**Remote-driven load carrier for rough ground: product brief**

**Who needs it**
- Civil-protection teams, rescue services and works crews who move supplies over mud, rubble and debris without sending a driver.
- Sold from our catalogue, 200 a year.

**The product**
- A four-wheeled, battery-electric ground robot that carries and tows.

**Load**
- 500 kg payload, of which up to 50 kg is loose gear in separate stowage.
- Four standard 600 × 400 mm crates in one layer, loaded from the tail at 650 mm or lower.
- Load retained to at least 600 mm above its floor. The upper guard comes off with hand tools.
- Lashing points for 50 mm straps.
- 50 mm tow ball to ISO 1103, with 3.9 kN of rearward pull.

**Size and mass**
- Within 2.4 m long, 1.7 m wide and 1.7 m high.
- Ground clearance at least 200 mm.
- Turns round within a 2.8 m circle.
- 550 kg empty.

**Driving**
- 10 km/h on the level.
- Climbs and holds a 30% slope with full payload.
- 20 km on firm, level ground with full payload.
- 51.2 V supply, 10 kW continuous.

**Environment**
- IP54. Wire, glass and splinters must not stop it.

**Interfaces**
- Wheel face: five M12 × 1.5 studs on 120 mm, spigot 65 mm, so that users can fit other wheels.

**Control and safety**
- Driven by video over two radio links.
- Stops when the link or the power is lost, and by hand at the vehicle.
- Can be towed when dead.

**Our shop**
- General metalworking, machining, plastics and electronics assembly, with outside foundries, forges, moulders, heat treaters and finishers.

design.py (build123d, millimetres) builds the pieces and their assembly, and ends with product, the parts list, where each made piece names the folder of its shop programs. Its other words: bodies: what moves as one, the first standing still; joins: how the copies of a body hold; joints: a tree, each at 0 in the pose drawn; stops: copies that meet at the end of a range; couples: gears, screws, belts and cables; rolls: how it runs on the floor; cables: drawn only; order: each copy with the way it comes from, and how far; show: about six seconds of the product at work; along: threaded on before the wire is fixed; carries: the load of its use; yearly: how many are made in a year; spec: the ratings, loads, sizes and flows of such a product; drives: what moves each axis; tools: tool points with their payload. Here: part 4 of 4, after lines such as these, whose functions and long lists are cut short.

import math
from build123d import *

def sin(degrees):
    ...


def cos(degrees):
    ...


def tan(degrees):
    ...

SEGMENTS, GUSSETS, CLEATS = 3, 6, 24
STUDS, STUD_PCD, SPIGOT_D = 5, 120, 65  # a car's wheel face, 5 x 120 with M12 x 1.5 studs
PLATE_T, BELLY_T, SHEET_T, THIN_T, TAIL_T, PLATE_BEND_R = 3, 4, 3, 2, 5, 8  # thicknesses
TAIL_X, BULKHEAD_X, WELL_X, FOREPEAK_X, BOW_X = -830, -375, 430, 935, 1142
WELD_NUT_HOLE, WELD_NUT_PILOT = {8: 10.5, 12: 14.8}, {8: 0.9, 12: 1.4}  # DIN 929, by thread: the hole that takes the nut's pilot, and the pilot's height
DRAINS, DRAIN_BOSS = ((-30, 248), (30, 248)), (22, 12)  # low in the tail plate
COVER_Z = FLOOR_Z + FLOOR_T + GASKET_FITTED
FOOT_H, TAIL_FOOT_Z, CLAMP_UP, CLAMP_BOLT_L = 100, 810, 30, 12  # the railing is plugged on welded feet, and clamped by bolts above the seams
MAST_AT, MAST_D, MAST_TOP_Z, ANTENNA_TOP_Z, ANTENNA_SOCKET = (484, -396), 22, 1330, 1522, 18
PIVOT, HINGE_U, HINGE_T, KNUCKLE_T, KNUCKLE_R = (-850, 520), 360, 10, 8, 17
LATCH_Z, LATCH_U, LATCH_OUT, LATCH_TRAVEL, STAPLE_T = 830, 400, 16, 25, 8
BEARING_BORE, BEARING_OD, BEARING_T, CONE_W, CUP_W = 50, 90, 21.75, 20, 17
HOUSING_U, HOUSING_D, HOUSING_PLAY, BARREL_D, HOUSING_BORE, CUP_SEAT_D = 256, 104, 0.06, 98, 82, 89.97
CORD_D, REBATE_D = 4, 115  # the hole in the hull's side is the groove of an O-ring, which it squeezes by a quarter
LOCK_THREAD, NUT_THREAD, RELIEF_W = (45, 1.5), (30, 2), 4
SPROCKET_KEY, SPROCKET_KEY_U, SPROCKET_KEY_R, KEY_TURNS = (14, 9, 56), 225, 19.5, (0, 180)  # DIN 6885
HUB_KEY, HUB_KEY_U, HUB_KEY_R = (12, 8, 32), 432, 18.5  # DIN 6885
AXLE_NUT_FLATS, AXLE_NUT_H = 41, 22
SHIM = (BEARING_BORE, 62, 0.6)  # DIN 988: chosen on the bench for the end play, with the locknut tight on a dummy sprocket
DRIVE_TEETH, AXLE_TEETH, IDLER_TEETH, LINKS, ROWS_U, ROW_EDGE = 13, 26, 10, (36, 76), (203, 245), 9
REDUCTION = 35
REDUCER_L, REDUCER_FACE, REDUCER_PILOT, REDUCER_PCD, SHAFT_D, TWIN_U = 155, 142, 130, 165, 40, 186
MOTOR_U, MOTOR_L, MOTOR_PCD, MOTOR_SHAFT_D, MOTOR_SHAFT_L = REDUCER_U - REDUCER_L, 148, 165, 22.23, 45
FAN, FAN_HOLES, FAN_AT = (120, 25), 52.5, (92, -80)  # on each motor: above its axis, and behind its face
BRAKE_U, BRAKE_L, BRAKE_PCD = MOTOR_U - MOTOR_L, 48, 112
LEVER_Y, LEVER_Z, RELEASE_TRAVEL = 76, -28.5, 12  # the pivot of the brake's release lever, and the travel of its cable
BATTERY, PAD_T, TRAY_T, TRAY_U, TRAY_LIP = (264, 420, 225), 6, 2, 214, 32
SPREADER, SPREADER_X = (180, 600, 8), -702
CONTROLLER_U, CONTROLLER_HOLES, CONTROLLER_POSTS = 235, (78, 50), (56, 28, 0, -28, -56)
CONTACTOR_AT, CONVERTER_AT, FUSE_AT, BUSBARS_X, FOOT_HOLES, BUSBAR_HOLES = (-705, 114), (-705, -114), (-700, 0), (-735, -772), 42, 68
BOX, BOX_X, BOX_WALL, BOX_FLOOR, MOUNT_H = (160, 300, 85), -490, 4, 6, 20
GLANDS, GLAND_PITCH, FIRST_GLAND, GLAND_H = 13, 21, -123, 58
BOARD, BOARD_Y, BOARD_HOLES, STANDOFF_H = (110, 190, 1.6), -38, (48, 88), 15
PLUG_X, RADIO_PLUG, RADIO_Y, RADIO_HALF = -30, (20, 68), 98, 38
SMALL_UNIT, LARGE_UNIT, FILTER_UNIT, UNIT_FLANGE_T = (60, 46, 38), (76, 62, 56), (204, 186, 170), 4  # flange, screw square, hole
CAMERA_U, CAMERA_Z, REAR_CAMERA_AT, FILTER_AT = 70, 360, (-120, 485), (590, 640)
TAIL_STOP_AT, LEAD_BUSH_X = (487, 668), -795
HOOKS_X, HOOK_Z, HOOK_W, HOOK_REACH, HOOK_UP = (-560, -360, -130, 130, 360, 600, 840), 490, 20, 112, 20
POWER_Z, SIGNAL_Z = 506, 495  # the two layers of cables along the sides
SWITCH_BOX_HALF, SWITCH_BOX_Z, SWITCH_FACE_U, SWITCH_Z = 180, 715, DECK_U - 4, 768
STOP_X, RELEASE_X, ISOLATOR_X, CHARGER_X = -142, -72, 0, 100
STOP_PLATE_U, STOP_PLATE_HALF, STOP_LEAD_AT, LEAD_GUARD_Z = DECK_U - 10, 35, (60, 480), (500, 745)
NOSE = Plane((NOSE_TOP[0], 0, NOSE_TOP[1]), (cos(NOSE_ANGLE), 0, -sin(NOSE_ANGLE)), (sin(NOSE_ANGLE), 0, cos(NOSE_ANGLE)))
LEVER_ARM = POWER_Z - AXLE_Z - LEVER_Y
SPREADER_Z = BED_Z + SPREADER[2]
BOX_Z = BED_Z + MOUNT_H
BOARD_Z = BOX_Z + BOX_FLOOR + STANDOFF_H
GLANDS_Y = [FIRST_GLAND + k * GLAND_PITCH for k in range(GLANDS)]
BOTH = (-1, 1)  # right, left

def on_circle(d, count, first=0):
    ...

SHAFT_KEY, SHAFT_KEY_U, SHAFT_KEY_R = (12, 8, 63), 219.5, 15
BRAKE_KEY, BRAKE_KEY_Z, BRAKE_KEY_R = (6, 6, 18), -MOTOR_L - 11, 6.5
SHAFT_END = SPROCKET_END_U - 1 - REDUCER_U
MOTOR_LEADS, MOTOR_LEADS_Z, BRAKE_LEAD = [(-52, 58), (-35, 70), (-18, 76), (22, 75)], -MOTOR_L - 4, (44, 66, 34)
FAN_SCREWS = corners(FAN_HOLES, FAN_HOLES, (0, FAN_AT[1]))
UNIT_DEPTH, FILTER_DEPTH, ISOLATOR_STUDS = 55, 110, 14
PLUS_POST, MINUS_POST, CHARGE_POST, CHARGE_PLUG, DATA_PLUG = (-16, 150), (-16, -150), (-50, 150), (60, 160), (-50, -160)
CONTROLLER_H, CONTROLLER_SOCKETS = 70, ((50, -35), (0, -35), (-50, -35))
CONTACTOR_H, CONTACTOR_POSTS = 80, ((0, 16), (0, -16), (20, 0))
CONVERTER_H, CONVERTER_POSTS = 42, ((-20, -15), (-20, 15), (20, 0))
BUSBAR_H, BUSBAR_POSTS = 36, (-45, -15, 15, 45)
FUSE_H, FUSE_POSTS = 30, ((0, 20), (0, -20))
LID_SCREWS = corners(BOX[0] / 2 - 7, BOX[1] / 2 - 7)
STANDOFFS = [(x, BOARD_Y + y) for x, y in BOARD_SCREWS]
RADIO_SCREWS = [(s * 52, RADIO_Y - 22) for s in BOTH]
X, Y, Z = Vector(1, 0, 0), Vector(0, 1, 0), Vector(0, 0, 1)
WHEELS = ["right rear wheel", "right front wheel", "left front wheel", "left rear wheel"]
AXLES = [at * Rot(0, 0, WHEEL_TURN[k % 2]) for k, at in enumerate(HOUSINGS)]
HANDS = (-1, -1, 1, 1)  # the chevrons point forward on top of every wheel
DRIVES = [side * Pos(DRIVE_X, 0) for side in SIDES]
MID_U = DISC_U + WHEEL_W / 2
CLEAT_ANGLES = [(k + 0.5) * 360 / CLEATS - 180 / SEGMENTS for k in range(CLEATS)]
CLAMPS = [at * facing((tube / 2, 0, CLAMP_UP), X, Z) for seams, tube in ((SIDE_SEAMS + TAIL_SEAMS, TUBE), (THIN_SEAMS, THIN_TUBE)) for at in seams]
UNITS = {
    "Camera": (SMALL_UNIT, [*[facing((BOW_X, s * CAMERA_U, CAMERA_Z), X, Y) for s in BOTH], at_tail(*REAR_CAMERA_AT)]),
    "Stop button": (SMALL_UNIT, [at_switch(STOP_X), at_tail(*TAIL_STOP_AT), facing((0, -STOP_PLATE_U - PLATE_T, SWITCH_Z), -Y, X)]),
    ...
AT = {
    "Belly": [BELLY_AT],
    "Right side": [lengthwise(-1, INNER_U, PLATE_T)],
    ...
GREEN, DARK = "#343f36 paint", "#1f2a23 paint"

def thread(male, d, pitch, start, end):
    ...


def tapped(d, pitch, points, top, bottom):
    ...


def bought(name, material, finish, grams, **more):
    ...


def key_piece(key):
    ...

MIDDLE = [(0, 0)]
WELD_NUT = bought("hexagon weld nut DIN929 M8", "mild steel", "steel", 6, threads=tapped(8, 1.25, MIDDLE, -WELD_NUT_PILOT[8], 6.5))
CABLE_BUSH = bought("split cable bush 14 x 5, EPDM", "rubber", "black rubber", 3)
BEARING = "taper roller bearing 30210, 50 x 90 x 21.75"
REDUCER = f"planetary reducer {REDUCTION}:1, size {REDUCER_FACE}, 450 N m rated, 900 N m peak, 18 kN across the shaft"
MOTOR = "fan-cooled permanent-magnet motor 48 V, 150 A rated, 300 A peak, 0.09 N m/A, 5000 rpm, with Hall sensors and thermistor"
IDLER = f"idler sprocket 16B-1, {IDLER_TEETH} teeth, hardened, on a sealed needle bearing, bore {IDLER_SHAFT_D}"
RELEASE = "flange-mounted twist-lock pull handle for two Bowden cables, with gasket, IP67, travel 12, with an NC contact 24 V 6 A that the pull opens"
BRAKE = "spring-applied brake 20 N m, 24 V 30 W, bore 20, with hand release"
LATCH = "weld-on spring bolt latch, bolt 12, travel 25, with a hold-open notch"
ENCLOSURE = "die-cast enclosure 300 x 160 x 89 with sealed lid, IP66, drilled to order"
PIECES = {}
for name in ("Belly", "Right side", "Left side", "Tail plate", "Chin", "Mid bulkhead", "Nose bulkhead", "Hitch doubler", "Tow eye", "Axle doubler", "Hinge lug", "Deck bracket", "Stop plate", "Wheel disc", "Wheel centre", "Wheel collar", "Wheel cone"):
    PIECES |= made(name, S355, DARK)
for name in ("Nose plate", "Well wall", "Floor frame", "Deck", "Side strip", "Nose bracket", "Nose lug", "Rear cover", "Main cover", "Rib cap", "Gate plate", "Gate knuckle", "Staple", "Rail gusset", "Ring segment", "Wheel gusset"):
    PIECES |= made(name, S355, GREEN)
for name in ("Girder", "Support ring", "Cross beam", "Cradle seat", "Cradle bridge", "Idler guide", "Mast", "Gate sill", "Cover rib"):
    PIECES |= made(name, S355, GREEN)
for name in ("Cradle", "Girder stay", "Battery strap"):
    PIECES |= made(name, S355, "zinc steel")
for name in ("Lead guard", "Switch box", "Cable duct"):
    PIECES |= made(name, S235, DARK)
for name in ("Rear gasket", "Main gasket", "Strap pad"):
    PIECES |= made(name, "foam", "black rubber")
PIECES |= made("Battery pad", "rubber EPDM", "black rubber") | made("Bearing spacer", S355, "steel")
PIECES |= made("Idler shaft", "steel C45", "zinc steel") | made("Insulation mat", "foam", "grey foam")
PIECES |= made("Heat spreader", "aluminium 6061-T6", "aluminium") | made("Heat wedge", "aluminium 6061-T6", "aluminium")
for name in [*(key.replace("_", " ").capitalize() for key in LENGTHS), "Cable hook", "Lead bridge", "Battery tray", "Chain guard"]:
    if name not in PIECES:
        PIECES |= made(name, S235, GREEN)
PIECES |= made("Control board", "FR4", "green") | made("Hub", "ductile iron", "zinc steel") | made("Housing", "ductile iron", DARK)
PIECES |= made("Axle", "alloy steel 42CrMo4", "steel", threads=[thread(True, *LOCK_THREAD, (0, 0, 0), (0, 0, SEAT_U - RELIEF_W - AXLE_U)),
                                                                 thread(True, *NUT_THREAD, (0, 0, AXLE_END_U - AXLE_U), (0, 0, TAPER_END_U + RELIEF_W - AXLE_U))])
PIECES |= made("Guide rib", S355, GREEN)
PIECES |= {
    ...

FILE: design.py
    "Front mesh": bought("welded wire mesh 50 x 50 x 2, cut to 1310 x 495", "mild steel", DARK, 640),
    "Right mesh": bought("welded wire mesh 50 x 50 x 2, cut to a triangle, right", "mild steel", DARK, 100),
    "Left mesh": bought("welded wire mesh 50 x 50 x 2, cut to a triangle, left", "mild steel", DARK, 100),
    "Tow ball": bought("flange tow ball 50 mm, ISO 1103, two bolts 90 apart", "forged steel", "blackened steel", 1800),
    "Hitch bolt": {"bought": "ISO4017 M16x55", "finish": "blackened steel"},
    "Hitch nut": {"bought": "ISO7040 M16"},
    "Weld nut": WELD_NUT,
    "Clamp nut": WELD_NUT | {"finish": GREEN},
    "Clamp bolt": {"bought": f"ISO4017 M8x{CLAMP_BOLT_L}", "finish": GREEN},
    "Bridge nut": bought("hexagon weld nut DIN929 M12", "mild steel", "steel", 15, threads=tapped(12, 1.75, MIDDLE, -WELD_NUT_PILOT[12], 10)),
    "Cover pull": bought("weld-in recessed pull 110 x 70 x 28 with a grip bar", "mild steel", GREEN, 240),
    "Drain boss": bought("weld-on boss M12 x 1.5, 22 x 12", "mild steel", DARK, 26, threads=tapped(12, 1.5, MIDDLE, 0, DRAIN_BOSS[1])),
    "Drain plug": bought("screw plug DIN908 M12x1.5, steel, hexagon socket 6", "mild steel", "blackened steel", 13, threads=[thread(True, 12, 1.5, (0, 0, 0), (0, 0, -12))]),
    "Drain seal": bought("bonded seal M12, 12.7 x 18 x 1.5, nitrile, 400 bar", "steel", "zinc steel", 1.1),
    "Hitch seal": bought("bonded seal M16, 16.7 x 24 x 1.5, nitrile, 400 bar", "steel", "zinc steel", 2.2),
    "Stay seal": bought("bonded seal M10, 10.7 x 16 x 1.5, nitrile, 400 bar", "steel", DARK, 0.9),
    "Cover seal": bought("bonded seal M8, 8.7 x 14 x 1, nitrile, 400 bar", "steel", "zinc steel", 0.5),
    "Limiter ring": bought("steel spacer ring 8.4 x 13 x 4", "steel", "zinc steel", 2.4),
    "Housing ring": {"bought": f"ORING {HOUSING_D}x{CORD_D}"},
    "Tube plug": bought("tube end plug or cap, plug for tube 30 x 30 x 1-2.5", "polyethylene", "black plastic", 5),
    "Mast bush": CABLE_BUSH, "Lead bush": CABLE_BUSH,
    "Hinge nut": {"bought": "ISO4035 M10", "finish": "blackened steel"},
    "Cover screw": {"bought": "ISO7380 M8x25"},
    "Antenna": bought("omnidirectional rod antenna for a 22 mm mast, 210 long", "glass fibre", "black plastic", 130,
                      threads=[thread(False, 5, 0.8, (0, 15.5, -ANTENNA_SOCKET / 2), (0, MAST_D / 2 + 0.1, -ANTENNA_SOCKET / 2))]),
    "Antenna screw": {"bought": "ISO4026 M5x5", "finish": "blackened steel"},
    "Hinge screw": bought("shoulder screw 12 x 10, M10, ISO 7379", "alloy steel", "blackened steel", 34, threads=[thread(True, 10, 1.5, (0, 0, 0), (0, 0, -16))]),
    "Latch body": bought(LATCH, "mild steel", GREEN, 170),
    "Latch bolt": bought(LATCH, "mild steel", "zinc steel", 190),
    "Basket bolt": {"bought": "ISO4017 M8x16"},
    # The wheel nuts are tightened to 130 N m on bare steel, over stud holes with 0.5 of play
    "Wheel stud": bought("knurled wheel stud M12 x 1.5 x 39, class 10.9", "alloy steel", "blackened steel", 42, threads=[thread(True, 12, 1.5, (0, 0, -39), (0, 0, -14))]),
    "Wheel nut": bought("flanged wheel nut M12 x 1.5, class 10", "steel", DARK, 24, threads=tapped(12, 1.5, MIDDLE, 0, 14)),
    "Hub key": key_piece(HUB_KEY), "Sprocket key": key_piece(SPROCKET_KEY), "Shaft key": key_piece(SHAFT_KEY), "Brake key": key_piece(BRAKE_KEY),
    "Motor key": bought("parallel key 3/16 x 3/16 inch, 28 long, round ends", "steel C45", "bright steel", 5),
    # Tightened to 600 N m on a degreased taper, which then carries the torque, and staked into the axle's groove; the stake is left off
    "Axle nut": bought("flanged staked axle nut M30 x 2, class 10, 41 across flats, flange 55", "steel", "zinc steel", 165, threads=tapped(*NUT_THREAD, MIDDLE, 0, AXLE_NUT_H)),
    "Locknut": bought("self-locking shaft nut GUK M45 x 1.5", "steel", "zinc steel", 150, threads=tapped(*LOCK_THREAD, MIDDLE, 0, 12)),
    "Housing bolt": {"bought": "ISO4017 M12x25"},
    "Bearing cup": bought(BEARING, "bearing steel 100Cr6", "ground steel", 178),
    "Bearing cone": bought(BEARING, "bearing steel 100Cr6", "ground steel", 362),
    "Axle seal": bought("rotary shaft seal 60 x 90 x 8, type AS, nbr", "rubber", "black rubber", 55),
    "Seal sleeve": bought("hardened and ground inner ring 50 x 60 x 12", "bearing steel 100Cr6", "ground steel", 81),
    "Bearing shim": bought("shim ring DIN988 %g x %g x %g" % SHIM, "steel", "bright steel", 5),
    "Grease nipple": bought("grease nipple M6, DIN 71412 A, straight", "steel", "zinc steel", 3.1, threads=[thread(True, 6, 1, (0, 0, 0), (0, 0, -5.5))]),
    "Axle sprocket": bought(f"sprocket 16B-1, {AXLE_TEETH} teeth, hardened, bore {BEARING_BORE}, two keyways {SPROCKET_KEY[0]}", "steel C45", "steel", 3600),
    "Twin sprocket": bought(f"double simplex sprocket 16B-1, 2 x {DRIVE_TEETH} teeth, hardened, bore {SHAFT_D}, keyway {SHAFT_KEY[0]}", "steel C45", "steel", 2000),
    "Idler sprocket": bought(IDLER, "steel C45", "steel", 600),
    "Idler hub": bought(IDLER, "bearing steel 100Cr6", "ground steel", 150),
    # Its O-rings keep the grease in the joints. One chain alone pulls 7.6 kN at the rated torque and 15.2 kN at the peak, and breaks at 60 kN
    "Short chain": bought(f"sealed O-ring roller chain 16B-1, simplex, {LINKS[0]} pitches, closed by a rivet link", "steel", "grey steel", 69 * LINKS[0]),
    "Long chain": bought(f"sealed O-ring roller chain 16B-1, simplex, {LINKS[1]} pitches, closed by a rivet link", "steel", "grey steel", 69 * LINKS[1]),
    "Reducer case": bought(REDUCER, "aluminium and steel", "black paint", 8000, threads=tapped(12, 1.75, on_circle(REDUCER_PCD, 4, 45), 0, -20)),
    "Reducer output": bought(REDUCER, "steel", "ground steel", 5700, threads=tapped(12, 1.75, MIDDLE, SHAFT_END, SHAFT_END - 26)),
    "Reducer input": bought(REDUCER, "steel", "ground steel", 800),
    "Motor stator": bought(MOTOR, "aluminium, iron and copper", "aluminium", 7000,
                           threads=tapped(10, 1.5, on_circle(MOTOR_PCD, 4), 0, -17) + tapped(6, 1, on_circle(BRAKE_PCD, 3, 30), -MOTOR_L, 16 - MOTOR_L)
                           + [thread(False, 4, 0.7, (x, FAN_AT[0], z), (x, FAN_AT[0] - 14, z)) for x, z in FAN_SCREWS]),
    "Motor rotor": bought(MOTOR, "steel and magnets", "steel", 3000),
    "Motor fan": bought("axial fan 120 x 120 x 25, 12 V 7 W, 220 m3/h, IP55", "PBT-GF30", "black plastic", 190),
    "Fan screw": {"bought": "ISO4762 M4x35"},
    "Motor screw": {"bought": "ISO4762 M10x25"},
    "Brake body": bought(BRAKE, "mild steel S235", "zinc steel", 2400),
    "Brake disc": bought(BRAKE, "steel hub, aluminium disc with linings", "black linings", 255),
    "Brake lever": bought(BRAKE, "mild steel S235", "zinc steel", 20),
    "Brake screw": {"bought": "ISO4762 M6x60"},
    "Cradle bolt": {"bought": "ISO4017 M12x25 10.9"},
    "Cradle washer": {"bought": "ISO7089 M12"},
    "Shaft washer": bought("shaft end washer 13 x 54 x 4", "steel", "zinc steel", 68),
    "Shaft bolt": {"bought": "ISO4017 M12x25"},
    "Foot bolt": {"bought": "ISO4762 M12x30 10.9"},
    "Foot washer": {"bought": "ISO7089 M12"},
    "Jack bolt": {"bought": "ISO4017 M8x150"},
    "Jack nut": {"bought": "ISO4032 M8"},
    "Stay bolt": {"bought": "ISO4017 M10x25", "finish": DARK},
    "Stay nut": {"bought": "ISO7040 M10"},
    "Tray screw": {"bought": "ISO7380 M8x12"},
    "Clinch nut": {"bought": "CLINCH M6"},
    "Strap screw": {"bought": "ISO7380 M6x12"},
    "Battery": bought("LiFePO4 battery pack 51.2 V 100 Ah, 400 A peak, with protection board (BMS), thermistors, charging port, CAN and two sunk handles", "cells in a steel case", "black paint", 43000,
                      threads=[thread(True, 8, 1.25, (*post, BATTERY[2] + 22), (*post, BATTERY[2])) for post in (PLUS_POST, CHARGE_POST)]),

    "Main fuse": bought("battery terminal fuse 58 V 300 A with holder", "copper and plastic", "red plastic", 110, threads=tapped(8, 1.25, MIDDLE, 0, 24)),
    "Charge fuse": bought("battery terminal fuse 58 V 60 A with holder", "copper and plastic", "red plastic", 110, threads=tapped(8, 1.25, MIDDLE, 0, 24)),
    "Spreader bolt": {"bought": "ISO4017 M8x16"},
    "Motor controller": bought("brushless motor controller 48 V, 160 A rated, 320 A peak, CAN, with a 12 V fan output", "aluminium and plastic", "black plastic", 1500),
    "Contactor": bought("sealed DC contactor 400 A, coil 24 V 6 W, with precharge resistor", "copper and plastic", "grey plastic", 480),
    "Converter": bought("DC-DC converter 48 V to 24 V, 10 A", "aluminium", "aluminium", 320),
    "Auxiliary fuse": bought("bolt-down fuse 58 V 10 A in a covered holder", "copper and plastic", "red plastic", 60),
    "Busbar": bought("insulated busbar 400 A, four M8 studs", "copper and plastic", "copper", 260),
    "Spreader screw": {"bought": "ISO4762 M5x12"},
    "Rubber mount": bought("rubber buffer mount 30 x 20 M8, stud 10 mm and tapped hole", "rubber and steel", "black rubber", 40,
                           threads=[thread(True, 8, 1.25, (0, 0, 0), (0, 0, -10)), *tapped(8, 1.25, MIDDLE, MOUNT_H, MOUNT_H - 9)]),
    "Electronics box": bought(ENCLOSURE, "aluminium", "grey paint", 1500,
                              threads=tapped(4, 0.7, LID_SCREWS, BOX[2], BOX[2] - 12) + tapped(3, 0.5, STANDOFFS, BOX_FLOOR, 0) + tapped(4, 0.7, RADIO_SCREWS, BOX_FLOOR, 0)
                              + [thread(False, 12, 1.5, (-BOX[0] / 2, y, GLAND_H), (BOX_WALL - BOX[0] / 2, y, GLAND_H)) for y in GLANDS_Y]),
    "Box lid": bought(ENCLOSURE, "aluminium", "grey paint", 500),
    "Box screw": {"bought": "ISO7380 M8x14"},
    "Lid screw": {"bought": "ISO4762 M4x12"},
    "Gland": {"bought": "GLAND M12"},
    "Standoff": bought("hexagon standoff M3 x 15, male and female", "brass", "brass", 3, threads=[thread(True, 3, 0.5, (0, 0, 0), (0, 0, -5)), *tapped(3, 0.5, MIDDLE, STANDOFF_H, STANDOFF_H - 8)]),
    "Board screw": {"bought": "ISO4762 M3x6"},
    "Radio": bought("dual-link radio modem with router and video encoder, 24 V 20 W", "aluminium", "black paint", 450),
    "Camera": bought("flange-mounted camera with gasket, IP67, 12 V 2 W", "aluminium", "black paint", 150),
    "Stop button": bought("flange-mounted emergency stop button with gasket, IP66, 40 mm head, twist release, 2 NC, 24 V 6 A", "plastic", "red plastic", 110),
    "Isolator": bought("flange-mounted battery isolator switch with gasket, IP67, 58 V, 2 poles: 300 A and 60 A", "copper and plastic", "red plastic", 330),
    "Charging socket": bought("flange-mounted charging socket with gasket and cap, IP67, 2 poles, 60 V 50 A, with an NC contact that the plug opens", "plastic", "black plastic", 120),
    "Release body": bought(RELEASE, "aluminium", "black paint", 170),
    "Release handle": bought(RELEASE, "steel and plastic", "yellow plastic", 90),
    "Filter fan": bought("filter fan 204 x 204 with louvres and gasket, IP55, 24 V 12 W, 110 m3/h", "ABS", "black plastic", 850),
    "Outlet filter": bought("outlet filter 204 x 204 with louvres and gasket, IP55", "ABS", "black plastic", 280),
    "Unit screw": {"bought": "ISO7380 M4x8", "finish": "blackened steel"},
}


# ---- Bodies, joins and order of assembly

def every(*names):
    return [f"{name}-{k + 1}" for name in names for k in range(len(AT[name]))]


def share(k, parts, *names):
    """The copies that belong to the k-th of so many wheels or sides."""
    return [copy for name in names for n in [len(AT[name]) // parts] for copy in every(name)[k * n:(k + 1) * n]]


def joined(how, first, *others):
    return [[first, other, how] for other in others]


def put(what, way=None, travel=0):
    what = [what] if isinstance(what, str) else what
    return {"put": what} if way is None else {"put": what, "from": list(way), "travel": travel}


def led(what, *moves):
    return {"put": [what] if isinstance(what, str) else what, "path": [list(move) for move in moves]}


def group(name, steps):
    return {"group": name, "steps": steps}


def axis_of(at):
    return Plane(at).z_dir


GATE_POSTS, PLUGS, HOOKS = every("Post"), every("Tube plug"), every("Cable hook")
FEET, LOW_BARS, HIGH_BARS = every("Post foot"), every("Tail bar")[::2], every("Tail bar")[1::2]
SIDE_HOOKS = [HOOKS[:len(HOOKS_X)], HOOKS[len(HOOKS_X):]]
BODIES = {"hull": [], "tailgate": every("Gate plate", "Gate rail", "Gate sill", "Gate bar", "Gate knuckle", "Latch body") + GATE_POSTS + PLUGS[4:], "right latch": ["Latch bolt-1"], "left latch": ["Latch bolt-2"],
          "brake release": ["Release handle-1"]}
JOINS, ASIDE, BRIDGES_IN, RUNNING_GEAR, DRIVES_IN, WHEELS_ON = [], [], [], [], [], []
UP_AND_OUT = Z * 700

# MIG fillet welds; the hull's outer seams, tabs and doublers are welded watertight, the nuts are projection-welded and the chain guards spot-welded
# Every screw without a lock nut, but for the covers' and the rail's, goes in with thread locker; it also seals the thread of each that passes through the hull
SIDE_PLATES = ["Right side-1", "Left side-1"]
JOINS += joined("weld", "Belly-1", *SIDE_PLATES, "Tail plate-1", *every("Mid bulkhead", "Nose bulkhead", "Cradle seat", "Idler guide", "Guide rib", "Bearer", "Girder", "Cross beam"))
JOINS += joined("weld", "Tail plate-1", *every("Hitch doubler", "Tow eye", "Hinge lug", "Drain boss", "Floor frame", "Deck"))
JOINS += joined("weld", "Floor frame-1", "Mid bulkhead-1", "Well wall-1", *every("Floor ledger"), *every("Weld nut")[:-4])
JOINS += joined("weld", "Nose plate-1", "Chin-1", "Deck-1", "Nose bulkhead-1", *every("Nose bracket", "Nose lug", "Nose chain"))
JOINS += joined("weld", "Deck-1", "Well wall-1", "Cross rail-1", "Mast-1", *every("Side strip", "Deck bracket", "Switch box", "Tail foot"), *FEET[:4])
JOINS += joined("weld", "Stop plate-1", "Deck-1", "Deck bracket-1") + joined("press", "Right side-1", "Lead bush-2")
JOINS += joined("weld", "Right side-1", "Deck bracket-1", "Lead guard-1") + joined("weld", "Left side-1", "Switch box-1", "Cable duct-1") + joined("weld", "Switch box-1", "Cable duct-1") + joined("press", "Left side-1", "Lead bush-1")
JOINS += joined("weld", "Chin-1", "Nose bulkhead-1") + joined("weld", "Right side-1", "Mast-1") + joined("press", "Mast-1", "Mast bush-1")
JOINS += [[rail, plug, "press"] for rail, plug in zip(["Cross rail-2"] * 2 + every("Tail rail") + ["Gate rail-1"] * 2, PLUGS)]
JOINS += joined("weld", "Cross rail-1", *FEET[4:], *every("Thin foot")) + joined("weld", "Cross rail-2", *every("Front post", "Thin post"))
JOINS += [[foot, spigot, "weld"] for foot, spigot in zip(every("Post foot", "Tail foot", "Thin foot"), every("Post spigot", "Thin spigot"))]
JOINS += [[post, nut, "weld"] for post, nut in zip(every("Side post", "Tail post", "Thin post"), every("Clamp nut"))]
JOINS += [[post, other, "weld"] for post in GATE_POSTS for other in ("Gate plate-1", "Gate rail-1")]
JOINS += joined("weld", "Gate plate-1", *every("Gate sill", "Gate knuckle", "Latch body")) + joined("weld", "Gate sill-1", *every("Gate knuckle"))
JOINS += joined("weld", "Front mesh-1", "Basket beam-1", "Right basket post-1", "Left basket post-1")
COVER_PARTS = {"Rear cover-1": (every("Cover rib")[:1], every("Rib cap")[:2] + every("Cover pull")[:2]), "Main cover-1": (every("Cover rib")[1:], every("Rib cap")[2:] + every("Cover pull")[2:])}
JOINS += [join for sheet, (below, above) in COVER_PARTS.items() for join in joined("weld", sheet, *below, *above)]
JOINS += joined("glue", "Main cover-1", *every("Insulation mat")) + joined("glue", "Heat spreader-1", *every("Heat wedge"))
JOINS += joined("weld", "Battery tray-1", *every("Chain guard"))
for k, (s, hand) in enumerate(zip(BOTH, ("Right", "Left"))):
    mine = lambda *names: share(k, 2, *names)
    rear_post, middle_post = mine("Side post")
    inner_post, corner_post = mine("Tail post")
    front_post, side_rail, corner_rail, tail_rail = f"Front post-{2 * k + 1}", *mine("Side rail", "Corner rail", "Tail rail")
    skid, brace, basket_post = f"{hand} runner-1", f"{hand} brace-1", f"{hand} basket post-1"
    JOINS += joined("weld", SIDE_PLATES[k], *every("Tail plate", "Chin", "Nose plate", "Cross beam", "Nose bulkhead", "Well wall", "Floor frame", "Deck"), *mine("Nose bracket", "Axle doubler", "Floor ledger", "Cradle bridge", "Lead bridge"), *SIDE_HOOKS[k])
    JOINS += joined("weld", *mine("Girder", "Support ring", "Cradle bridge", "Lead bridge"), mine("Idler guide")[1], *every("Cross beam"))
    JOINS += [join for rib in mine("Guide rib") for join in joined("weld", rib, SIDE_PLATES[k], *mine("Girder", "Idler guide"))]
    JOINS += joined("weld", *mine("Cradle bridge", "Bridge nut")) + joined("weld", *mine("Floor ledger"), "Mid bulkhead-1")
    JOINS += joined("weld", side_rail, rear_post, middle_post, corner_rail, "Cross rail-2", *mine("Rail gusset")) + joined("weld", tail_rail, corner_rail, inner_post, corner_post)
    JOINS += joined("weld", rear_post, mine("Side bar")[0], *mine("Corner bar")) + joined("weld", middle_post, *mine("Side bar")) + joined("weld", front_post, mine("Side bar")[1], *mine("Rail gusset"))
    JOINS += joined("weld", corner_post, *mine("Corner bar"), HIGH_BARS[k]) + joined("weld", inner_post, HIGH_BARS[k], *mine("Staple"))
    JOINS += joined("weld", LOW_BARS[k], *mine("Tail foot")) + joined("weld", *mine("Side strip"), FEET[2 * k + 1])
    JOINS += joined("weld", mine("Front bar")[0], "Front post-2", *mine("Thin post")) + joined("weld", mine("Gate bar")[0], GATE_POSTS[1], GATE_POSTS[2 * k])
    JOINS += joined("weld", skid, brace, basket_post, "Foot bar-1", *mine("Corner chain"), *every("Weld nut")[-4:][2 * k:2 * k + 2])
    JOINS += joined("weld", basket_post, brace, "Basket beam-1", f"{hand} mesh-1") + joined("weld", mine("Basket upright")[0], "Foot bar-1", "Basket beam-1")
    JOINS += joined("press", *mine("Chain guard", "Clinch nut")) + joined("glue", *mine("Battery strap", "Strap pad"))
    BODIES[f"{hand.lower()} sprocket"] = mine("Reducer output", "Twin sprocket", "Shaft key", "Shaft washer", "Shaft bolt")
    BODIES[f"{hand.lower()} rotor"] = mine("Motor rotor", "Motor key", "Reducer input", "Brake disc", "Brake key")
    BODIES[f"{hand.lower()} idler"] = mine("Idler sprocket")
    BODIES[f"{hand.lower()} lever"] = mine("Brake lever")

for k, wheel in enumerate(WHEELS):
    mine = lambda *names: share(k, 4, *names)
    disc, hub, axle, housing = mine("Wheel disc", "Hub", "Axle", "Housing")
    segments, gussets, cups, cones = mine("Ring segment"), mine("Wheel gusset"), mine("Bearing cup"), mine("Bearing cone")
    inner, outer = (mine("Right cleat"), mine("Left cleat"))[::HANDS[k]]
    out, frame = axis_of(AXLES[k]), Plane(AXLES[k])
    radial = lambda a: frame.x_dir * cos(a) + frame.y_dir * sin(a)
    BODIES[wheel] = mine("Wheel disc", "Wheel centre", "Wheel collar", "Wheel cone", "Ring segment", "Wheel gusset", "Left cleat", "Right cleat", "Wheel stud", "Wheel nut", "Hub", "Hub key", "Axle nut",
                         "Axle", "Bearing cone", "Bearing spacer", "Bearing shim", "Seal sleeve", "Axle sprocket", "Sprocket key", "Locknut")
    JOINS += joined("weld", disc, *mine("Wheel centre", "Wheel cone"), *gussets, *inner) + joined("weld", *mine("Wheel collar", "Wheel centre", "Wheel cone")) + [[*halves, "weld"] for halves in zip(inner, outer)]
    JOINS += joined("press", hub, *mine("Wheel stud")) + joined("press", housing, *cups, *mine("Axle seal")) + joined("press", axle, *cones) + joined("glue", housing, *mine("Support ring"))
    for n, segment in enumerate(segments):
        j, each = n % SEGMENTS, CLEATS // SEGMENTS
        cleats = outer[j * each:(j + 1) * each] + (inner[j * each:(j + 1) * each] if n < SEGMENTS else [])
        JOINS += joined("weld", segment, segments[n - j + (j + 1) % SEGMENTS], *gussets[2 * j:2 * j + 2], *cleats)
    ASIDE.append(group(wheel, [put(disc), *[put(piece, -out, 40) for piece in mine("Wheel centre", "Wheel collar", "Wheel cone")], put(gussets, out, 30),
                               *[put(segment, radial(360 * n / SEGMENTS), 250) for n, segment in enumerate(segments[:SEGMENTS])],
                               *[put(segment, out, 20) for segment in segments[SEGMENTS:]], *[put(cleat, radial(a), 40) for cleat, a in zip(inner + outer, 2 * CLEAT_ANGLES)]]))
    ASIDE.append(group(f"{wheel} hub", [put(hub), put(mine("Wheel stud"), -out, 45)]))
    ASIDE.append(group(f"{wheel} axle", [put(housing), put([cups[0], cones[0]], out, 50), put(axle, out, 245), put(mine("Axle seal")[0], out, 80), put(mine("Bearing spacer"), -out, 205),
                                         put(mine("Bearing shim"), -out, 115), put([cups[1], cones[1]], -out, 115), put(mine("Axle seal")[1], -out, 90), put(mine("Seal sleeve"), -out, 90),
                                         *[put(key, radial(turn), 15) for key, turn in zip(mine("Sprocket key"), KEY_TURNS)], put(mine("Housing ring"), -out, 235)]))
    front = AXLES[k].position.X > 0
    way_in = [-out * 220, -X * 200, UP_AND_OUT] if front else [-out * 80, Z * 60 - X * 70, UP_AND_OUT]
    RUNNING_GEAR += [put(f"@{wheel} axle", out, 240), put(mine("Housing bolt"), out, 35), put(mine("Grease nipple"), axis_of(AT["Grease nipple"][k]), 300),
                     led(mine("Axle sprocket"), *way_in), led(mine("Locknut"), *way_in)]
    WHEELS_ON += [led(mine("Hub key"), radial(0) * 8, out * 70), put(f"@{wheel} hub", out, 70), put(mine("Axle nut"), out, 30), put(f"@{wheel}", out, 70), put(mine("Wheel nut"), out, 30)]

for k, (s, hand) in enumerate(zip(BOTH, ("right", "left"))):
    mine, out = lambda *names: share(k, 2, *names), Y * s
    frame = Plane(DRIVES[k])
    ASIDE += [
        group(f"{hand} side", [put(SIDE_PLATES[k]), put(mine("Axle doubler", "Floor ledger") + SIDE_HOOKS[k], -out, 20)]),
        group(f"{hand} bridge", [put(mine("Cradle bridge")), put(mine("Bridge nut"), -Z, 15)]),
        group(f"{hand} motor", [put(mine("Motor stator", "Motor rotor")), put(mine("Motor key", "Brake key"), frame.x_dir, 15), put(mine("Brake body", "Brake disc", "Brake lever"), -out, 40),
                                put(mine("Brake screw"), -out, 70), put(mine("Motor fan"), Z, 30), put(mine("Fan screw"), Z, 45)]),
        group(f"{hand} drive", [put(mine("Reducer case", "Reducer output", "Reducer input")), put(f"@{hand} motor", -out, 60), put(mine("Motor screw"), out, 170), put(mine("Cradle"), out, 160),
                                put(mine("Cradle washer"), out, 150), put(mine("Cradle bolt"), out, 165), put(mine("Shaft key"), frame.x_dir, 70), put(mine("Twin sprocket"), out, 130),
                                put(mine("Shaft washer"), out, 60), put(mine("Shaft bolt"), out, 80)]),
        group(f"{hand} guard", [put(mine("Chain guard")), put(mine("Clinch nut"), -Z, 10)]),
        group(f"strap {k + 1}", [put(mine("Battery strap")), put(mine("Strap pad"), -Z, 10)]),
    ]
    RUNNING_GEAR += [
        led(mine("Girder stay"), -frame.x_dir * 90, Z * 15, -out * 120, UP_AND_OUT), put(mine("Stay seal"), out, 20), put(mine("Stay bolt")[:-1], out, 30), led(mine("Stay bolt")[-1], -out * 35, UP_AND_OUT),
        led(mine("Stay nut")[-1], out * 30, UP_AND_OUT), led(mine("Stay nut")[:-1], -out * 70, UP_AND_OUT),
        led(mine("Idler hub", "Idler sprocket"), Z * 60, -frame.x_dir * 45, UP_AND_OUT), led(mine("Idler shaft"), -out * 95, UP_AND_OUT),
        led(mine("Jack nut"), -out * 25, UP_AND_OUT), put(mine("Jack bolt"), Z, 400),
    ]
    DRIVES_IN += [led(f"@{hand} drive", Z * 12, frame.x_dir * 20, UP_AND_OUT), put(mine("Foot washer"), Z, 400), put(mine("Foot bolt"), Z, 400)]
    BRIDGES_IN += [led(f"@{hand} bridge", Z * 20, -out * 30, UP_AND_OUT), led(mine("Lead bridge"), Z * 5, -out * 30, UP_AND_OUT), led(mine("Support ring"), out * 20, UP_AND_OUT)]
DRIVES_IN += [{"put": [chain], "in_place": "opened"} for chain in every("Short chain", "Long chain")]


def each_side(*names, way=Y, travel=30):
    """Steps that put the right and the left copies on from their own side."""
    return [put(share(k, 2, name), way * s, travel) for name in names for k, s in enumerate(BOTH)]


NOSE_UP = NOSE.z_dir
ASIDE += [
    group("floor", [put("Floor frame-1"), put(every("Weld nut")[:-4], -Z, 15)]),
    group("tail", [put("Tail plate-1"), put("Hitch doubler-1", X, 20), put(every("Tow eye", "Hinge lug", "Drain boss"), -X, 20)]),
    group("gate", [put("Gate plate-1"), put(GATE_POSTS, X, 20), put("Gate rail-1", Z, 20), put(every("Gate bar"), X, 40), put(every("Gate knuckle"), -X, 20), put("Gate sill-1", -X, 40),
                   put(PLUGS[4], -Y, 20), put(PLUGS[5], Y, 20)]),
    group("basket", [put("Foot bar-1"), put(every("Right runner", "Left runner"), -NOSE_UP, 60), put(every("Weld nut")[-4:], NOSE_UP, 20), put(every("Right basket post", "Left basket post", "Basket upright"), Z, 60),
                     put("Front mesh-1", Z, 520), put("Basket beam-1", Z, 60), put("Right mesh-1", Y, 60), put("Left mesh-1", -Y, 60), put(every("Right brace", "Left brace"), Z, 80), *each_side("Corner chain")]),
    group("tray", [put("Battery tray-1"), put("@right guard", -Y, 20), put("@left guard", Y, 20)]),
    group("railing", [put("Cross rail-2"), put(every("Front post", "Thin post"), -Z, 30), put(every("Front bar"), -X, 40), *[put(every(rail), Z, 40) for rail in ("Side rail", "Corner rail", "Tail rail")],
                      put(every("Side post", "Tail post"), -Z, 30), *each_side("Side bar", "Corner bar", "Rail gusset"), put(HIGH_BARS + every("Staple"), -X, 40), put(every("Clamp nut"), X, 20)]),
    group("power unit", [put("Heat spreader-1"), put(every("Heat wedge"), -Z, 20), put(every("Motor controller", "Contactor", "Converter", "Auxiliary fuse", "Busbar"), Z, 20), put(every("Spreader screw"), Z, 90)]),
    group("control box", [put("Electronics box-1"), put(every("Gland"), -X, 20), put(every("Standoff"), Z, 100)]),
    group("rear cover", [put("Rear cover-1"), put(COVER_PARTS["Rear cover-1"][0], -Z, 20), put(COVER_PARTS["Rear cover-1"][1], Z, 35)]),
    group("main cover", [put("Main cover-1"), put(COVER_PARTS["Main cover-1"][0], -Z, 20), put(COVER_PARTS["Main cover-1"][1], Z, 35), put(every("Insulation mat"), -Z, 35)]),
]

WELDING = [
    put("Belly-1"), put(every("Cradle seat", "Bearer", "Cross beam", "Guide rib"), Z, 50), put(every("Girder"), Z, 100), put(every("Idler guide"), Z, 250), put("Mid bulkhead-1", Z, 300),
    put("Nose bulkhead-1", X, 30), put("Chin-1", X, 30), put("@right side", -Y, 130), put("@left side", Y, 130), put("@tail", -X, 30), *BRIDGES_IN,
    put("@floor", Z, 320), put("Well wall-1", Z, 320), put("Deck-1", Z, 30), put("Mast-1", Z, 130), put("Nose plate-1", NOSE_UP, 30), put(every("Nose bracket"), -Z, 20),
    put(["Deck bracket-1", "Lead guard-1"], -Y, 30), put("Stop plate-1", -Y, 30), put("Switch box-1", Y, 290), put("Cable duct-1", Y, 290), *each_side("Side strip", "Nose lug"), put(every("Nose chain"), NOSE_UP, 30),
    put(["Cross rail-1", *FEET[:4], *every("Tail foot")], Z, 90), put(FEET[4:] + every("Thin foot"), Z, 30), put(LOW_BARS, -X, 40), put(every("Post spigot", "Thin spigot"), Z, 50),
]
PANEL_SCREWS = iter(every("Unit screw"))
PANEL_UNITS = [step for name, (_, places) in UNITS.items() for unit, at in zip(every(name), places)
               for step in (put([unit, "Release handle-1"] if name == "Release body" else unit, axis_of(at), 300), put([next(PANEL_SCREWS) for _ in range(4)], axis_of(at), 300))]
ELECTRICS = [
    led("@power unit", Z * 20, X * 20, UP_AND_OUT), led(every("Spreader bolt"), Z * 100, X * 20, UP_AND_OUT), put(every("Rubber mount"), Z, 400), put("@control box", Z, 400), put(every("Box screw"), Z, 400),
    put("Radio-1", Z, 400), put(every("Unit screw")[-2:], Z, 400), put("Control board-1", Z, 400), put(every("Board screw"), Z, 400), put("Box lid-1", Z, 400),
    put(every("Lid screw"), Z, 400), put("@tray", Z, 400), put(every("Tray screw"), Z, 400), put("Battery pad-1", Z, 400), put("Battery-1", Z, 400), put(every("Main fuse", "Charge fuse"), Z, 100),
    put("@strap 1", Z, 100), put("@strap 2", Z, 100), put(every("Strap screw"), Z, 100), *PANEL_UNITS, put("Lead bush-1", Y, 30), put("Lead bush-2", -Y, 30),
]
CLOSING = [
    put(every("Rear gasket", "Main gasket"), Z, 20), put(every("Limiter ring"), Z, 20), put("@rear cover", Z, 30), put("@main cover", Z, 30), put(every("Cover seal"), Z, 30), put(every("Cover screw"), Z, 30),
    put("@railing", Z, 140), *[led(bolt, X * 25, Y * math.copysign(400, at.position.Y)) for bolt, at in zip(every("Clamp bolt"), CLAMPS)],
    put("@basket", Z, 200), put(every("Basket bolt"), -NOSE_UP, 25), *[put(plug, axis_of(at), 20) for plug, at in zip(PLUGS[:4], AT["Tube plug"])],
    # The latches are welded to the hung gate, in line with their staples, and the paint is touched up
    put("@gate", -X, 100), *each_side("Hinge screw", way=-Y), *each_side("Hinge nut"), *[led(share(k, 2, "Latch body", "Latch bolt"), -Y * s * 90, -X * 60) for k, s in enumerate(BOTH)], put("Antenna-1", Z, 30), put("Antenna screw-1", Y, 15),
]
FITTINGS = [put(every("Drain seal"), -X, 20), put(every("Drain plug"), -X, 20), put("Tow ball-1", -X, 30), led(every("Hitch bolt"), -X * 56, Y * 80), led(every("Hitch seal"), X * 50, UP_AND_OUT),
            led(every("Hitch nut"), X * 50, UP_AND_OUT), led("Mast bush-1", -Z * 270, Y * 400, -X * 200, UP_AND_OUT)]
ORDER = [*ASIDE, *WELDING, *FITTINGS, *RUNNING_GEAR, *DRIVES_IN, *ELECTRICS, *CLOSING, *WHEELS_ON]


# ---- Axes

def hinge(name, at, axis=Y, **more):
    return {"name": name, "type": "hinge", "on": "hull", "moves": name, "at": list(at), "axis": list(axis), **more}


RATIO = REDUCTION * AXLE_TEETH / DRIVE_TEETH
LATCHES = {"right latch": LATCH_TRAVEL, "left latch": LATCH_TRAVEL}
JOINTS = [hinge(wheel, (at * Pos(0, 0, MID_U)).position) for wheel, at in zip(WHEELS, AXLES)]
JOINTS += [hinge("tailgate", (PIVOT[0], 0, PIVOT[1]), -Y, range=[0, 90], after=LATCHES, holds_by=["Latch bolt-1", "Staple-1"])]
# Pulled and turned, the release handle lifts both brakes, so that a dead robot can be towed; its contact opens the stop loop, so that it can't be driven like that
RELEASE_PAIR, LEVER_SWING = ["Release body-1", "Release handle-1"], round(math.degrees(math.asin(RELEASE_TRAVEL / LEVER_ARM)), 1)
JOINTS += [{"name": "brake release", "type": "slide", "on": "hull", "moves": "brake release", "at": list(AT["Release handle"][0].position), "axis": list(Y), "range": [0, RELEASE_TRAVEL], "holds_by": RELEASE_PAIR}]
COUPLES, MOTORS = [], []
STOPS = [{"joint": "tailgate", "at": 90, "between": ["Gate knuckle-1", "Tail plate-1"]}, *[{"joint": "brake release", "at": at, "between": RELEASE_PAIR} for at in (0, RELEASE_TRAVEL)]]
for k, (s, hand) in enumerate(zip(BOTH, ("right", "left"))):
    mine, near, far = lambda *names: share(k, 2, *names), *WHEELS[2 * k:2 * k + 2]
    JOINTS += [hinge(f"{hand} sprocket", (DRIVES[k] * Pos(0, 0, TWIN_U)).position), hinge(f"{hand} rotor", (DRIVES[k] * Pos(0, 0, MOTOR_U)).position),
               hinge(f"{hand} idler", AT["Idler sprocket"][k].position), hinge(f"{hand} lever", AT["Brake lever"][k].position, -X, range=[0, LEVER_SWING]),
               {"name": f"{hand} latch", "type": "slide", "on": "tailgate", "moves": f"{hand} latch", "at": list(AT["Latch bolt"][k].position), "axis": [0, -s, 0], "range": [0, LATCH_TRAVEL], "holds_by": mine("Latch body", "Latch bolt")}]
    COUPLES += [{"follows": f"{hand} sprocket", "drive": near, "between": [*mine("Twin sprocket"), mine("Axle sprocket")[0]], "belt": mine("Short chain")[0]},
                {"follows": far, "drive": f"{hand} sprocket", "between": [mine("Axle sprocket")[1], *mine("Twin sprocket")], "belt": mine("Long chain")[0]},
                {"follows": f"{hand} idler", "drive": f"{hand} sprocket", "between": mine("Idler sprocket", "Twin sprocket"), "belt": mine("Long chain")[0], "crossed": True},
                {"follows": f"{hand} lever", "drive": "brake release", "ratio": LEVER_SWING / RELEASE_TRAVEL, "cable": True},
                {"follows": f"{hand} rotor", "drive": f"{hand} sprocket", "ratio": REDUCTION, "between": mine("Reducer input", "Reducer output"), "unit": True}]
    # 13.5 N m at 150 A, through 70:1 at 85%; 5000 rpm on level ground, 10 km/h. With its payload it needs 700 N m to climb a slope of 30%, and 1260 N m to turn on the spot in soil
    MOTORS += [{"joint": near, "by": mine("Motor stator", "Motor rotor"), "rated": 800, "peak": 1600, "speed": 5000 * 6 / RATIO, "brake": True}]
    STOPS += [{"joint": f"{hand} latch", "at": at, "between": mine("Latch bolt", "Latch body")} for at in (0, LATCH_TRAVEL)]


# ---- Cables

def cable(d, colour, *points, first="hull", last="hull"):
    """Through the corners of a polyline, rounded to more than three diameters."""
    points = [Vector(*p) for p in points]
    ways = [(b - a).normalized() for a, b in zip(points, points[1:])]
    through = [(points[0], ways[0])]
    for corner, before, after in zip(points[1:], ways, ways[1:]):
        reach = 3.3 * d * tan(before.get_angle(after) / 2)
        through += [(corner - before * reach, before), (corner + after * reach, after)]
    bodies = [first, *["hull"] * (len(through) - 1), last]
    return {"d": d, "finish": f"{colour} rubber", "through": [[body, list(p), list(way)] for body, (p, way) in zip(bodies, [*through, (points[-1], ways[-1])])]}


def stud(x, y, high):
    return (x, y, SPREADER_Z + high)


def over(start, end, z):
    """Up from one terminal, across at a height, and down on the other."""
    return start, (*start[:2], z), (*end[:2], z), end


GLAND_Z, PLUG_Z, RADIO_X = BOX_Z + GLAND_H, BOARD_Z + BOARD[2] + 9, BOX_X - 45
PORTS = dict(zip(("supply", "left brake", "battery", "right CAN", "fan", "left CAN", "coil", "right brake", "stop", "right camera", "antenna", "left camera", "rear camera"), GLANDS_Y))
# The lane of each lead along the hull's side, and where it turns in behind the control box
LANES = {"battery": (-344, -609), "left brake": (-352, -614.5), "fan": (-368, -620), "left camera": (-376, -625.5), "right camera": (-384, -631), "antenna": (MAST_AT[1], -636.5),
         "right brake": (360, -609), "stop": (368, -620)}
DUCT_LANES = {"tail stop": -46, "stop": -39, "right release": -32, "left release": -25, "switched": -ISOLATOR_STUDS, "charge plus": 0, "plus": ISOLATOR_STUDS, "charge minus": 27, "right stop": 40}
DUCT_U, UNIT_U, BRIDGE_EDGE_U = 445, SWITCH_FACE_U - UNIT_DEPTH, 210
STUD_U = UNIT_U - 8


def into_box(port, x, z):
    """Down behind the box and through its gland, to the board's plug or to the radio."""
    y = PORTS[port]
    inside = [(RADIO_X, y, GLAND_Z)] if y > RADIO_Y - RADIO_HALF else [(BOX_X + PLUG_X, y, GLAND_Z), (BOX_X + PLUG_X, y, PLUG_Z)]
    return (x, y, z), (x, y, GLAND_Z), *inside


def along_side(port, start_x):
    lane, end_x = LANES[port]
    return (start_x, lane, SIGNAL_Z), (end_x, lane, SIGNAL_Z), *into_box(port, end_x, SIGNAL_Z)


def up_the_duct(lead, z, x, end_z=SWITCH_Z, end_u=UNIT_U):
    """Out through the hull's side at the height z, up into the switch box, and to the back of a unit at x."""
    lane = DUCT_LANES[lead]
    across = [(lane, 500 - abs(lane) / 2, end_z), (x, 590, end_z)] if x != lane else []
    return (lane, DUCT_U, z), (lane, DUCT_U, end_z), *across, (x, end_u, end_z)


def from_battery(start, lead, bend_u):
    return (*start, POWER_Z), (start[0], 200, POWER_Z), (DUCT_LANES[lead], bend_u, POWER_Z)


CONTACTOR_IN, CONTACTOR_OUT, CONTACTOR_COIL = (stud(CONTACTOR_AT[0] + x, CONTACTOR_AT[1] + y, CONTACTOR_H) for x, y in CONTACTOR_POSTS)
CONVERTER_MINUS, CONVERTER_PLUS, CONVERTER_OUT = (stud(CONVERTER_AT[0] + x, CONVERTER_AT[1] + y, CONVERTER_H) for x, y in CONVERTER_POSTS)
FUSE_IN, FUSE_OUT = (stud(FUSE_AT[0] + x, FUSE_AT[1] + y, FUSE_H) for x, y in FUSE_POSTS)
PLUS_BAR, MINUS_BAR = ([stud(x, y, BUSBAR_H) for y in BUSBAR_POSTS] for x in BUSBARS_X)
LOW_STUD_Z, HIGH_STUD_Z, TAIL_STOP_X = SWITCH_Z - ISOLATOR_STUDS, SWITCH_Z + ISOLATOR_STUDS, TAIL_X + UNIT_DEPTH
CABLES = [
    cable(12, "red", *from_battery((PLUS_POST[0], PLUS_POST[1] + 30), "plus", 290), *up_the_duct("plus", POWER_Z, ISOLATOR_STUDS, end_u=STUD_U)),
    cable(12, "red", *up_the_duct("switched", POWER_Z, -ISOLATOR_STUDS, end_u=STUD_U)[::-1],
          *[(x, y, POWER_Z) for x, y in ((-ISOLATOR_STUDS, 365), (-150, 365), (-230, 394), (-790, 394), (-790, CONTACTOR_IN[1]), CONTACTOR_IN[:2])], CONTACTOR_IN),
    cable(12, "red", *over(CONTACTOR_OUT, PLUS_BAR[2], 405)),
    cable(12, "black", (MINUS_POST[0], MINUS_POST[1] - 11, POWER_Z), (MINUS_POST[0], -318, POWER_Z), (-620, -318, POWER_Z), (-620, MINUS_BAR[1][1], POWER_Z), (*MINUS_BAR[1][:2], POWER_Z), MINUS_BAR[1]),
    cable(7, "red", *from_battery((CHARGE_POST[0], CHARGE_POST[1] + 30), "charge plus", 330), *up_the_duct("charge plus", POWER_Z, ISOLATOR_X, LOW_STUD_Z, STUD_U)),
    cable(7, "red", *[(x, u, HIGH_STUD_Z) for x, u in ((ISOLATOR_X, STUD_U), (ISOLATOR_X, 580), (CHARGER_X, 580), (CHARGER_X, UNIT_U))]),
    cable(7, "black", *from_battery((CHARGE_PLUG[0], CHARGE_PLUG[1] + 11), "charge minus", 300), *up_the_duct("charge minus", POWER_Z, CHARGER_X, LOW_STUD_Z)),
    cable(4, "red", (CONTACTOR_IN[0] + 7, CONTACTOR_IN[1], CONTACTOR_IN[2] - 5), *[(x, y, CONTACTOR_IN[2] - 5) for x, y in ((-665, CONTACTOR_IN[1]), (-665, FUSE_IN[1]), FUSE_IN[:2])], FUSE_IN),
    cable(4, "red", *over(FUSE_OUT, CONVERTER_PLUS, 335)),
    cable(4, "black", MINUS_BAR[2], *[(x, y, 330) for x, y in (MINUS_BAR[2][:2], (-803, MINUS_BAR[2][1]), (-803, CONVERTER_MINUS[1]), CONVERTER_MINUS[:2])], CONVERTER_MINUS),
    cable(5, "grey", CONVERTER_OUT, (*CONVERTER_OUT[:2], GLAND_Z), *into_box("supply", -640, GLAND_Z)[1:]),
    cable(5, "grey", CONTACTOR_COIL, (*CONTACTOR_COIL[:2], 380), *into_box("coil", -645, 380)),
    cable(5, "grey", (DATA_PLUG[0], DATA_PLUG[1] - 11, POWER_Z), (DATA_PLUG[0], -260, POWER_Z), (DATA_PLUG[0], -295, SIGNAL_Z), *along_side("battery", DATA_PLUG[0])),
    cable(5, "grey", *up_the_duct("stop", SIGNAL_Z, STOP_X + 8)[::-1], *along_side("stop", DUCT_LANES["stop"])),
    cable(5, "grey", *up_the_duct("tail stop", SIGNAL_Z, STOP_X - 8)[::-1], (DUCT_LANES["tail stop"], 376, SIGNAL_Z), (LEAD_BUSH_X, 376, SIGNAL_Z), (LEAD_BUSH_X, 430, SIGNAL_Z), (LEAD_BUSH_X, 430, 560),
          (-750, 430, 620), (-750, 430, TAIL_STOP_AT[1]), (-750, *TAIL_STOP_AT), (TAIL_STOP_X, *TAIL_STOP_AT)),
    cable(5, "grey", (0, UNIT_DEPTH - PLATE_T - STOP_PLATE_U, SWITCH_Z), (0, -590, SWITCH_Z),
          *[(STOP_LEAD_AT[0], y, z) for y, z in ((-480, SWITCH_Z), (-430, SWITCH_Z), (-430, STOP_LEAD_AT[1]), (-340, STOP_LEAD_AT[1]), (-285, POWER_Z))],
          (150, -262, POWER_Z), (150, 250, POWER_Z), (DUCT_LANES["right stop"], 340, POWER_Z), *up_the_duct("right stop", POWER_Z, STOP_X + 9, SWITCH_Z + 12)),
    cable(5, "grey", (CHARGER_X + 12, UNIT_U, SWITCH_Z), (CHARGER_X + 12, 545, SWITCH_Z), (CHARGER_X + 12, 545, 812), (STOP_X, 545, 812), (STOP_X, 595, SWITCH_Z + 10), (STOP_X, UNIT_U, SWITCH_Z + 10)),
    cable(5, "grey", *[(x, u, SWITCH_Z - 12) for x, u in ((RELEASE_X, UNIT_U), (RELEASE_X, 590), (STOP_X, 590), (STOP_X, UNIT_U))]),
    cable(5, "grey", (FILTER_AT[0], LANES["fan"][0], FILTER_AT[1] - (FILTER_UNIT[2] - 1) / 2), *along_side("fan", FILTER_AT[0])),
    cable(5, "black", (TAIL_X + UNIT_DEPTH, *REAR_CAMERA_AT), (-645, *REAR_CAMERA_AT), *into_box("rear camera", -645, REAR_CAMERA_AT[1])),
    cable(5, "black", (*MAST_AT, MAST_TOP_Z), *along_side("antenna", MAST_AT[0])),
    cable(5, "grey", (BOX_X + RADIO_PLUG[0], BOARD_Y + RADIO_PLUG[1], PLUG_Z), (BOX_X + RADIO_PLUG[0], BOARD_Y + RADIO_PLUG[1], GLAND_Z), (BOX_X + RADIO_PLUG[0], RADIO_Y - RADIO_HALF, GLAND_Z)),
]

for k, (s, hand, other) in enumerate(zip(BOTH, ("right", "left"), ("left", "right"))):  # each motor's leads leave its back, toward the other side
    motor = lambda x, y, z: (DRIVES[k] * Pos(x, y, z)).position
    *phases, hall = (motor(x, y, MOTOR_U + MOTOR_LEADS_Z) for x, y in MOTOR_LEADS)
    brake = motor(*BRAKE_LEAD[:2], BRAKE_U - BRAKE_LEAD[2])
    posts = [stud(SPREADER_X + x, -s * (CONTROLLER_U + 30), CONTROLLER_H) for x in CONTROLLER_POSTS]
    sockets = [stud(SPREADER_X + x, -s * (CONTROLLER_U + y), CONTROLLER_H) for x, y in CONTROLLER_SOCKETS]
    onto_bridge = lambda lead, z: (lead, lead - Y * s * 22, (lead.X, -s * BRIDGE_EDGE_U, z))
    for lead, lane, end in zip(sorted(phases, key=lambda p: p.X), (352, 366, 380), posts):
        CABLES.append(cable(11, "orange", *onto_bridge(lead, POWER_Z), *[(x, y, POWER_Z) for x, y in ((lead.X, -s * lane), (end[0], -s * lane), end[:2])], end))
    lane, pull, release_u = -s * (356 + 4 * s), motor(0, LEVER_Y + LEVER_ARM, BRAKE_U + LEVER_Z) + Y * 2.5, 338 + 8 * s
    release = [(pull.X, POWER_Z), (s * 190, POWER_Z), (s * 150, SIGNAL_Z), (DUCT_LANES[f"{hand} release"], SIGNAL_Z)]
    CABLES += [
        cable(5, "grey", *onto_bridge(hall, SIGNAL_Z), (hall.X, lane, SIGNAL_Z), (-596, lane, SIGNAL_Z), (-596, lane, 420), (-596, sockets[0][1], 420), (*sockets[0][:2], 420), sockets[0]),
        cable(3, "grey", *[motor(40, y, MOTOR_U + z) for y, z in ((104, FAN_AT[1] - FAN[0] / 2), (104, -165), (72, -165), (72, -MOTOR_L))]),
        cable(5, "grey", brake, (brake.X, brake.Y, SIGNAL_Z), *along_side(f"{hand} brake", brake.X)),
        cable(5, "black", pull, *[(x, release_u, z) for x, z in release], *up_the_duct(f"{hand} release", SIGNAL_Z, RELEASE_X + 2.5 * s), first=f"{hand} lever", last="brake release"),
        cable(5, "grey", sockets[1], (*sockets[1][:2], 365), (-655, sockets[1][1] + s * 45, 375), *into_box(f"{other} CAN", -655, 375)),
        cable(10, "red", *over(PLUS_BAR[k - 1], posts[3], 385)), cable(10, "black", *over(MINUS_BAR[k - 1], posts[4], 385)),
        cable(5, "black", *[(x, s * CAMERA_U, z) for x, z in ((BOW_X - UNIT_DEPTH, CAMERA_Z), (990, CAMERA_Z), (990, SIGNAL_Z), (880 - 4 * s, SIGNAL_Z))], *along_side(f"{hand} camera", 880 - 4 * s)),
    ]

product = {
    "name": "Four-wheeled logistics robot",
    "yearly": 200,
    "pieces": PIECES,
    "bodies": BODIES,
    "joins": JOINS,
    "joints": JOINTS,
    "stops": STOPS,
    "couples": COUPLES,
    "drives": MOTORS,
    "rolls": {"along": [1, 0, 0], "wheels": [[wheel, *share(k, 4, "Left cleat", "Right cleat")] for k, wheel in enumerate(WHEELS)]},
    "tools": [{"on": "Main cover-1", "at": [0, 0, COVER_Z + SHEET_T], "payload_kg": 500}],
    "carries": [{"on": ["Main cover-1", "Rear cover-1"], "newtons": 4900}],
    # 51 V: battery > 300 A fuse > isolator > contactor > plus busbar > two controllers; the return runs through the minus busbar. 50 mm2, and 25 mm2 from the busbars on
    # The controllers draw 200 A together, 400 A for ten seconds; a motor's peak current flows at low speed, where the battery gives a fraction of it
    # Motors, 150 A rated and 300 A peak: three 35 mm2 phases and an eight-core lead for Hall sensors, thermistor and fan (12 V 0.6 A), each to its controller
    # 24 V, 10 A: a tap between isolator and contactor > 10 A fuse > converter > control board > radio, and the radio's 12 V ports > three cameras
    # Brakes, 24 V 1.3 A each, the contactor's coil, 24 V 0.3 A, and the filter fan, 24 V 0.5 A: a switched output of the board each, on a two-core lead
    # The fan's 24 V pass by the stop loop, so its plug is a Micro-Fit 3.0, whose socket the JST XH plugs of the brakes and the coil don't fit
    # Stop loop: the three buttons and the contacts of the charging socket and of the brake release in series carry the 24 V of the brakes and of the coil,
    # so that each cuts the drives and leaves the brakes to their springs
    # Charging, 2 x 10 mm2: socket > the isolator's second pole > 60 A fuse > the battery's own port
    # CAN: board > both controllers and the battery's protection board. Antenna: coaxial lead to the radio. Brake release: a Bowden cable to each lever
    # Heat at 10 kW, 2.3 kW in all: the filter fan and the hull's skin take 60 W/K, and one charge warms the bay by 25 K. Under their fans the motors run 45 K above it,
    # and the controllers, through spreader and wedges, 20 K above the belly; the thermistors turn the current down beyond that
    "cables": CABLES,
    "order": ORDER,
    "show": [{"move": {"roll": 2400}, "seconds": 2}, {"move": LATCHES, "seconds": 0.4}, {"move": {"tailgate": 90}, "seconds": 0.9}, {"move": {"tailgate": 0}, "seconds": 0.8},
             {"move": dict.fromkeys(LATCHES, 0), "seconds": 0.3}, {"move": {"roll": 0}, "seconds": 2}],
    "spec": {"grams": 550000,
             "volts": 51.2, "watts": 10000, "ip": 54, "mates": [["Hub-1", f"PCD {STUD_PCD}"]], "loads": [{"on": "Tow ball-1", "newtons": 3900, "way": [-1, 0, 0]}]},
}
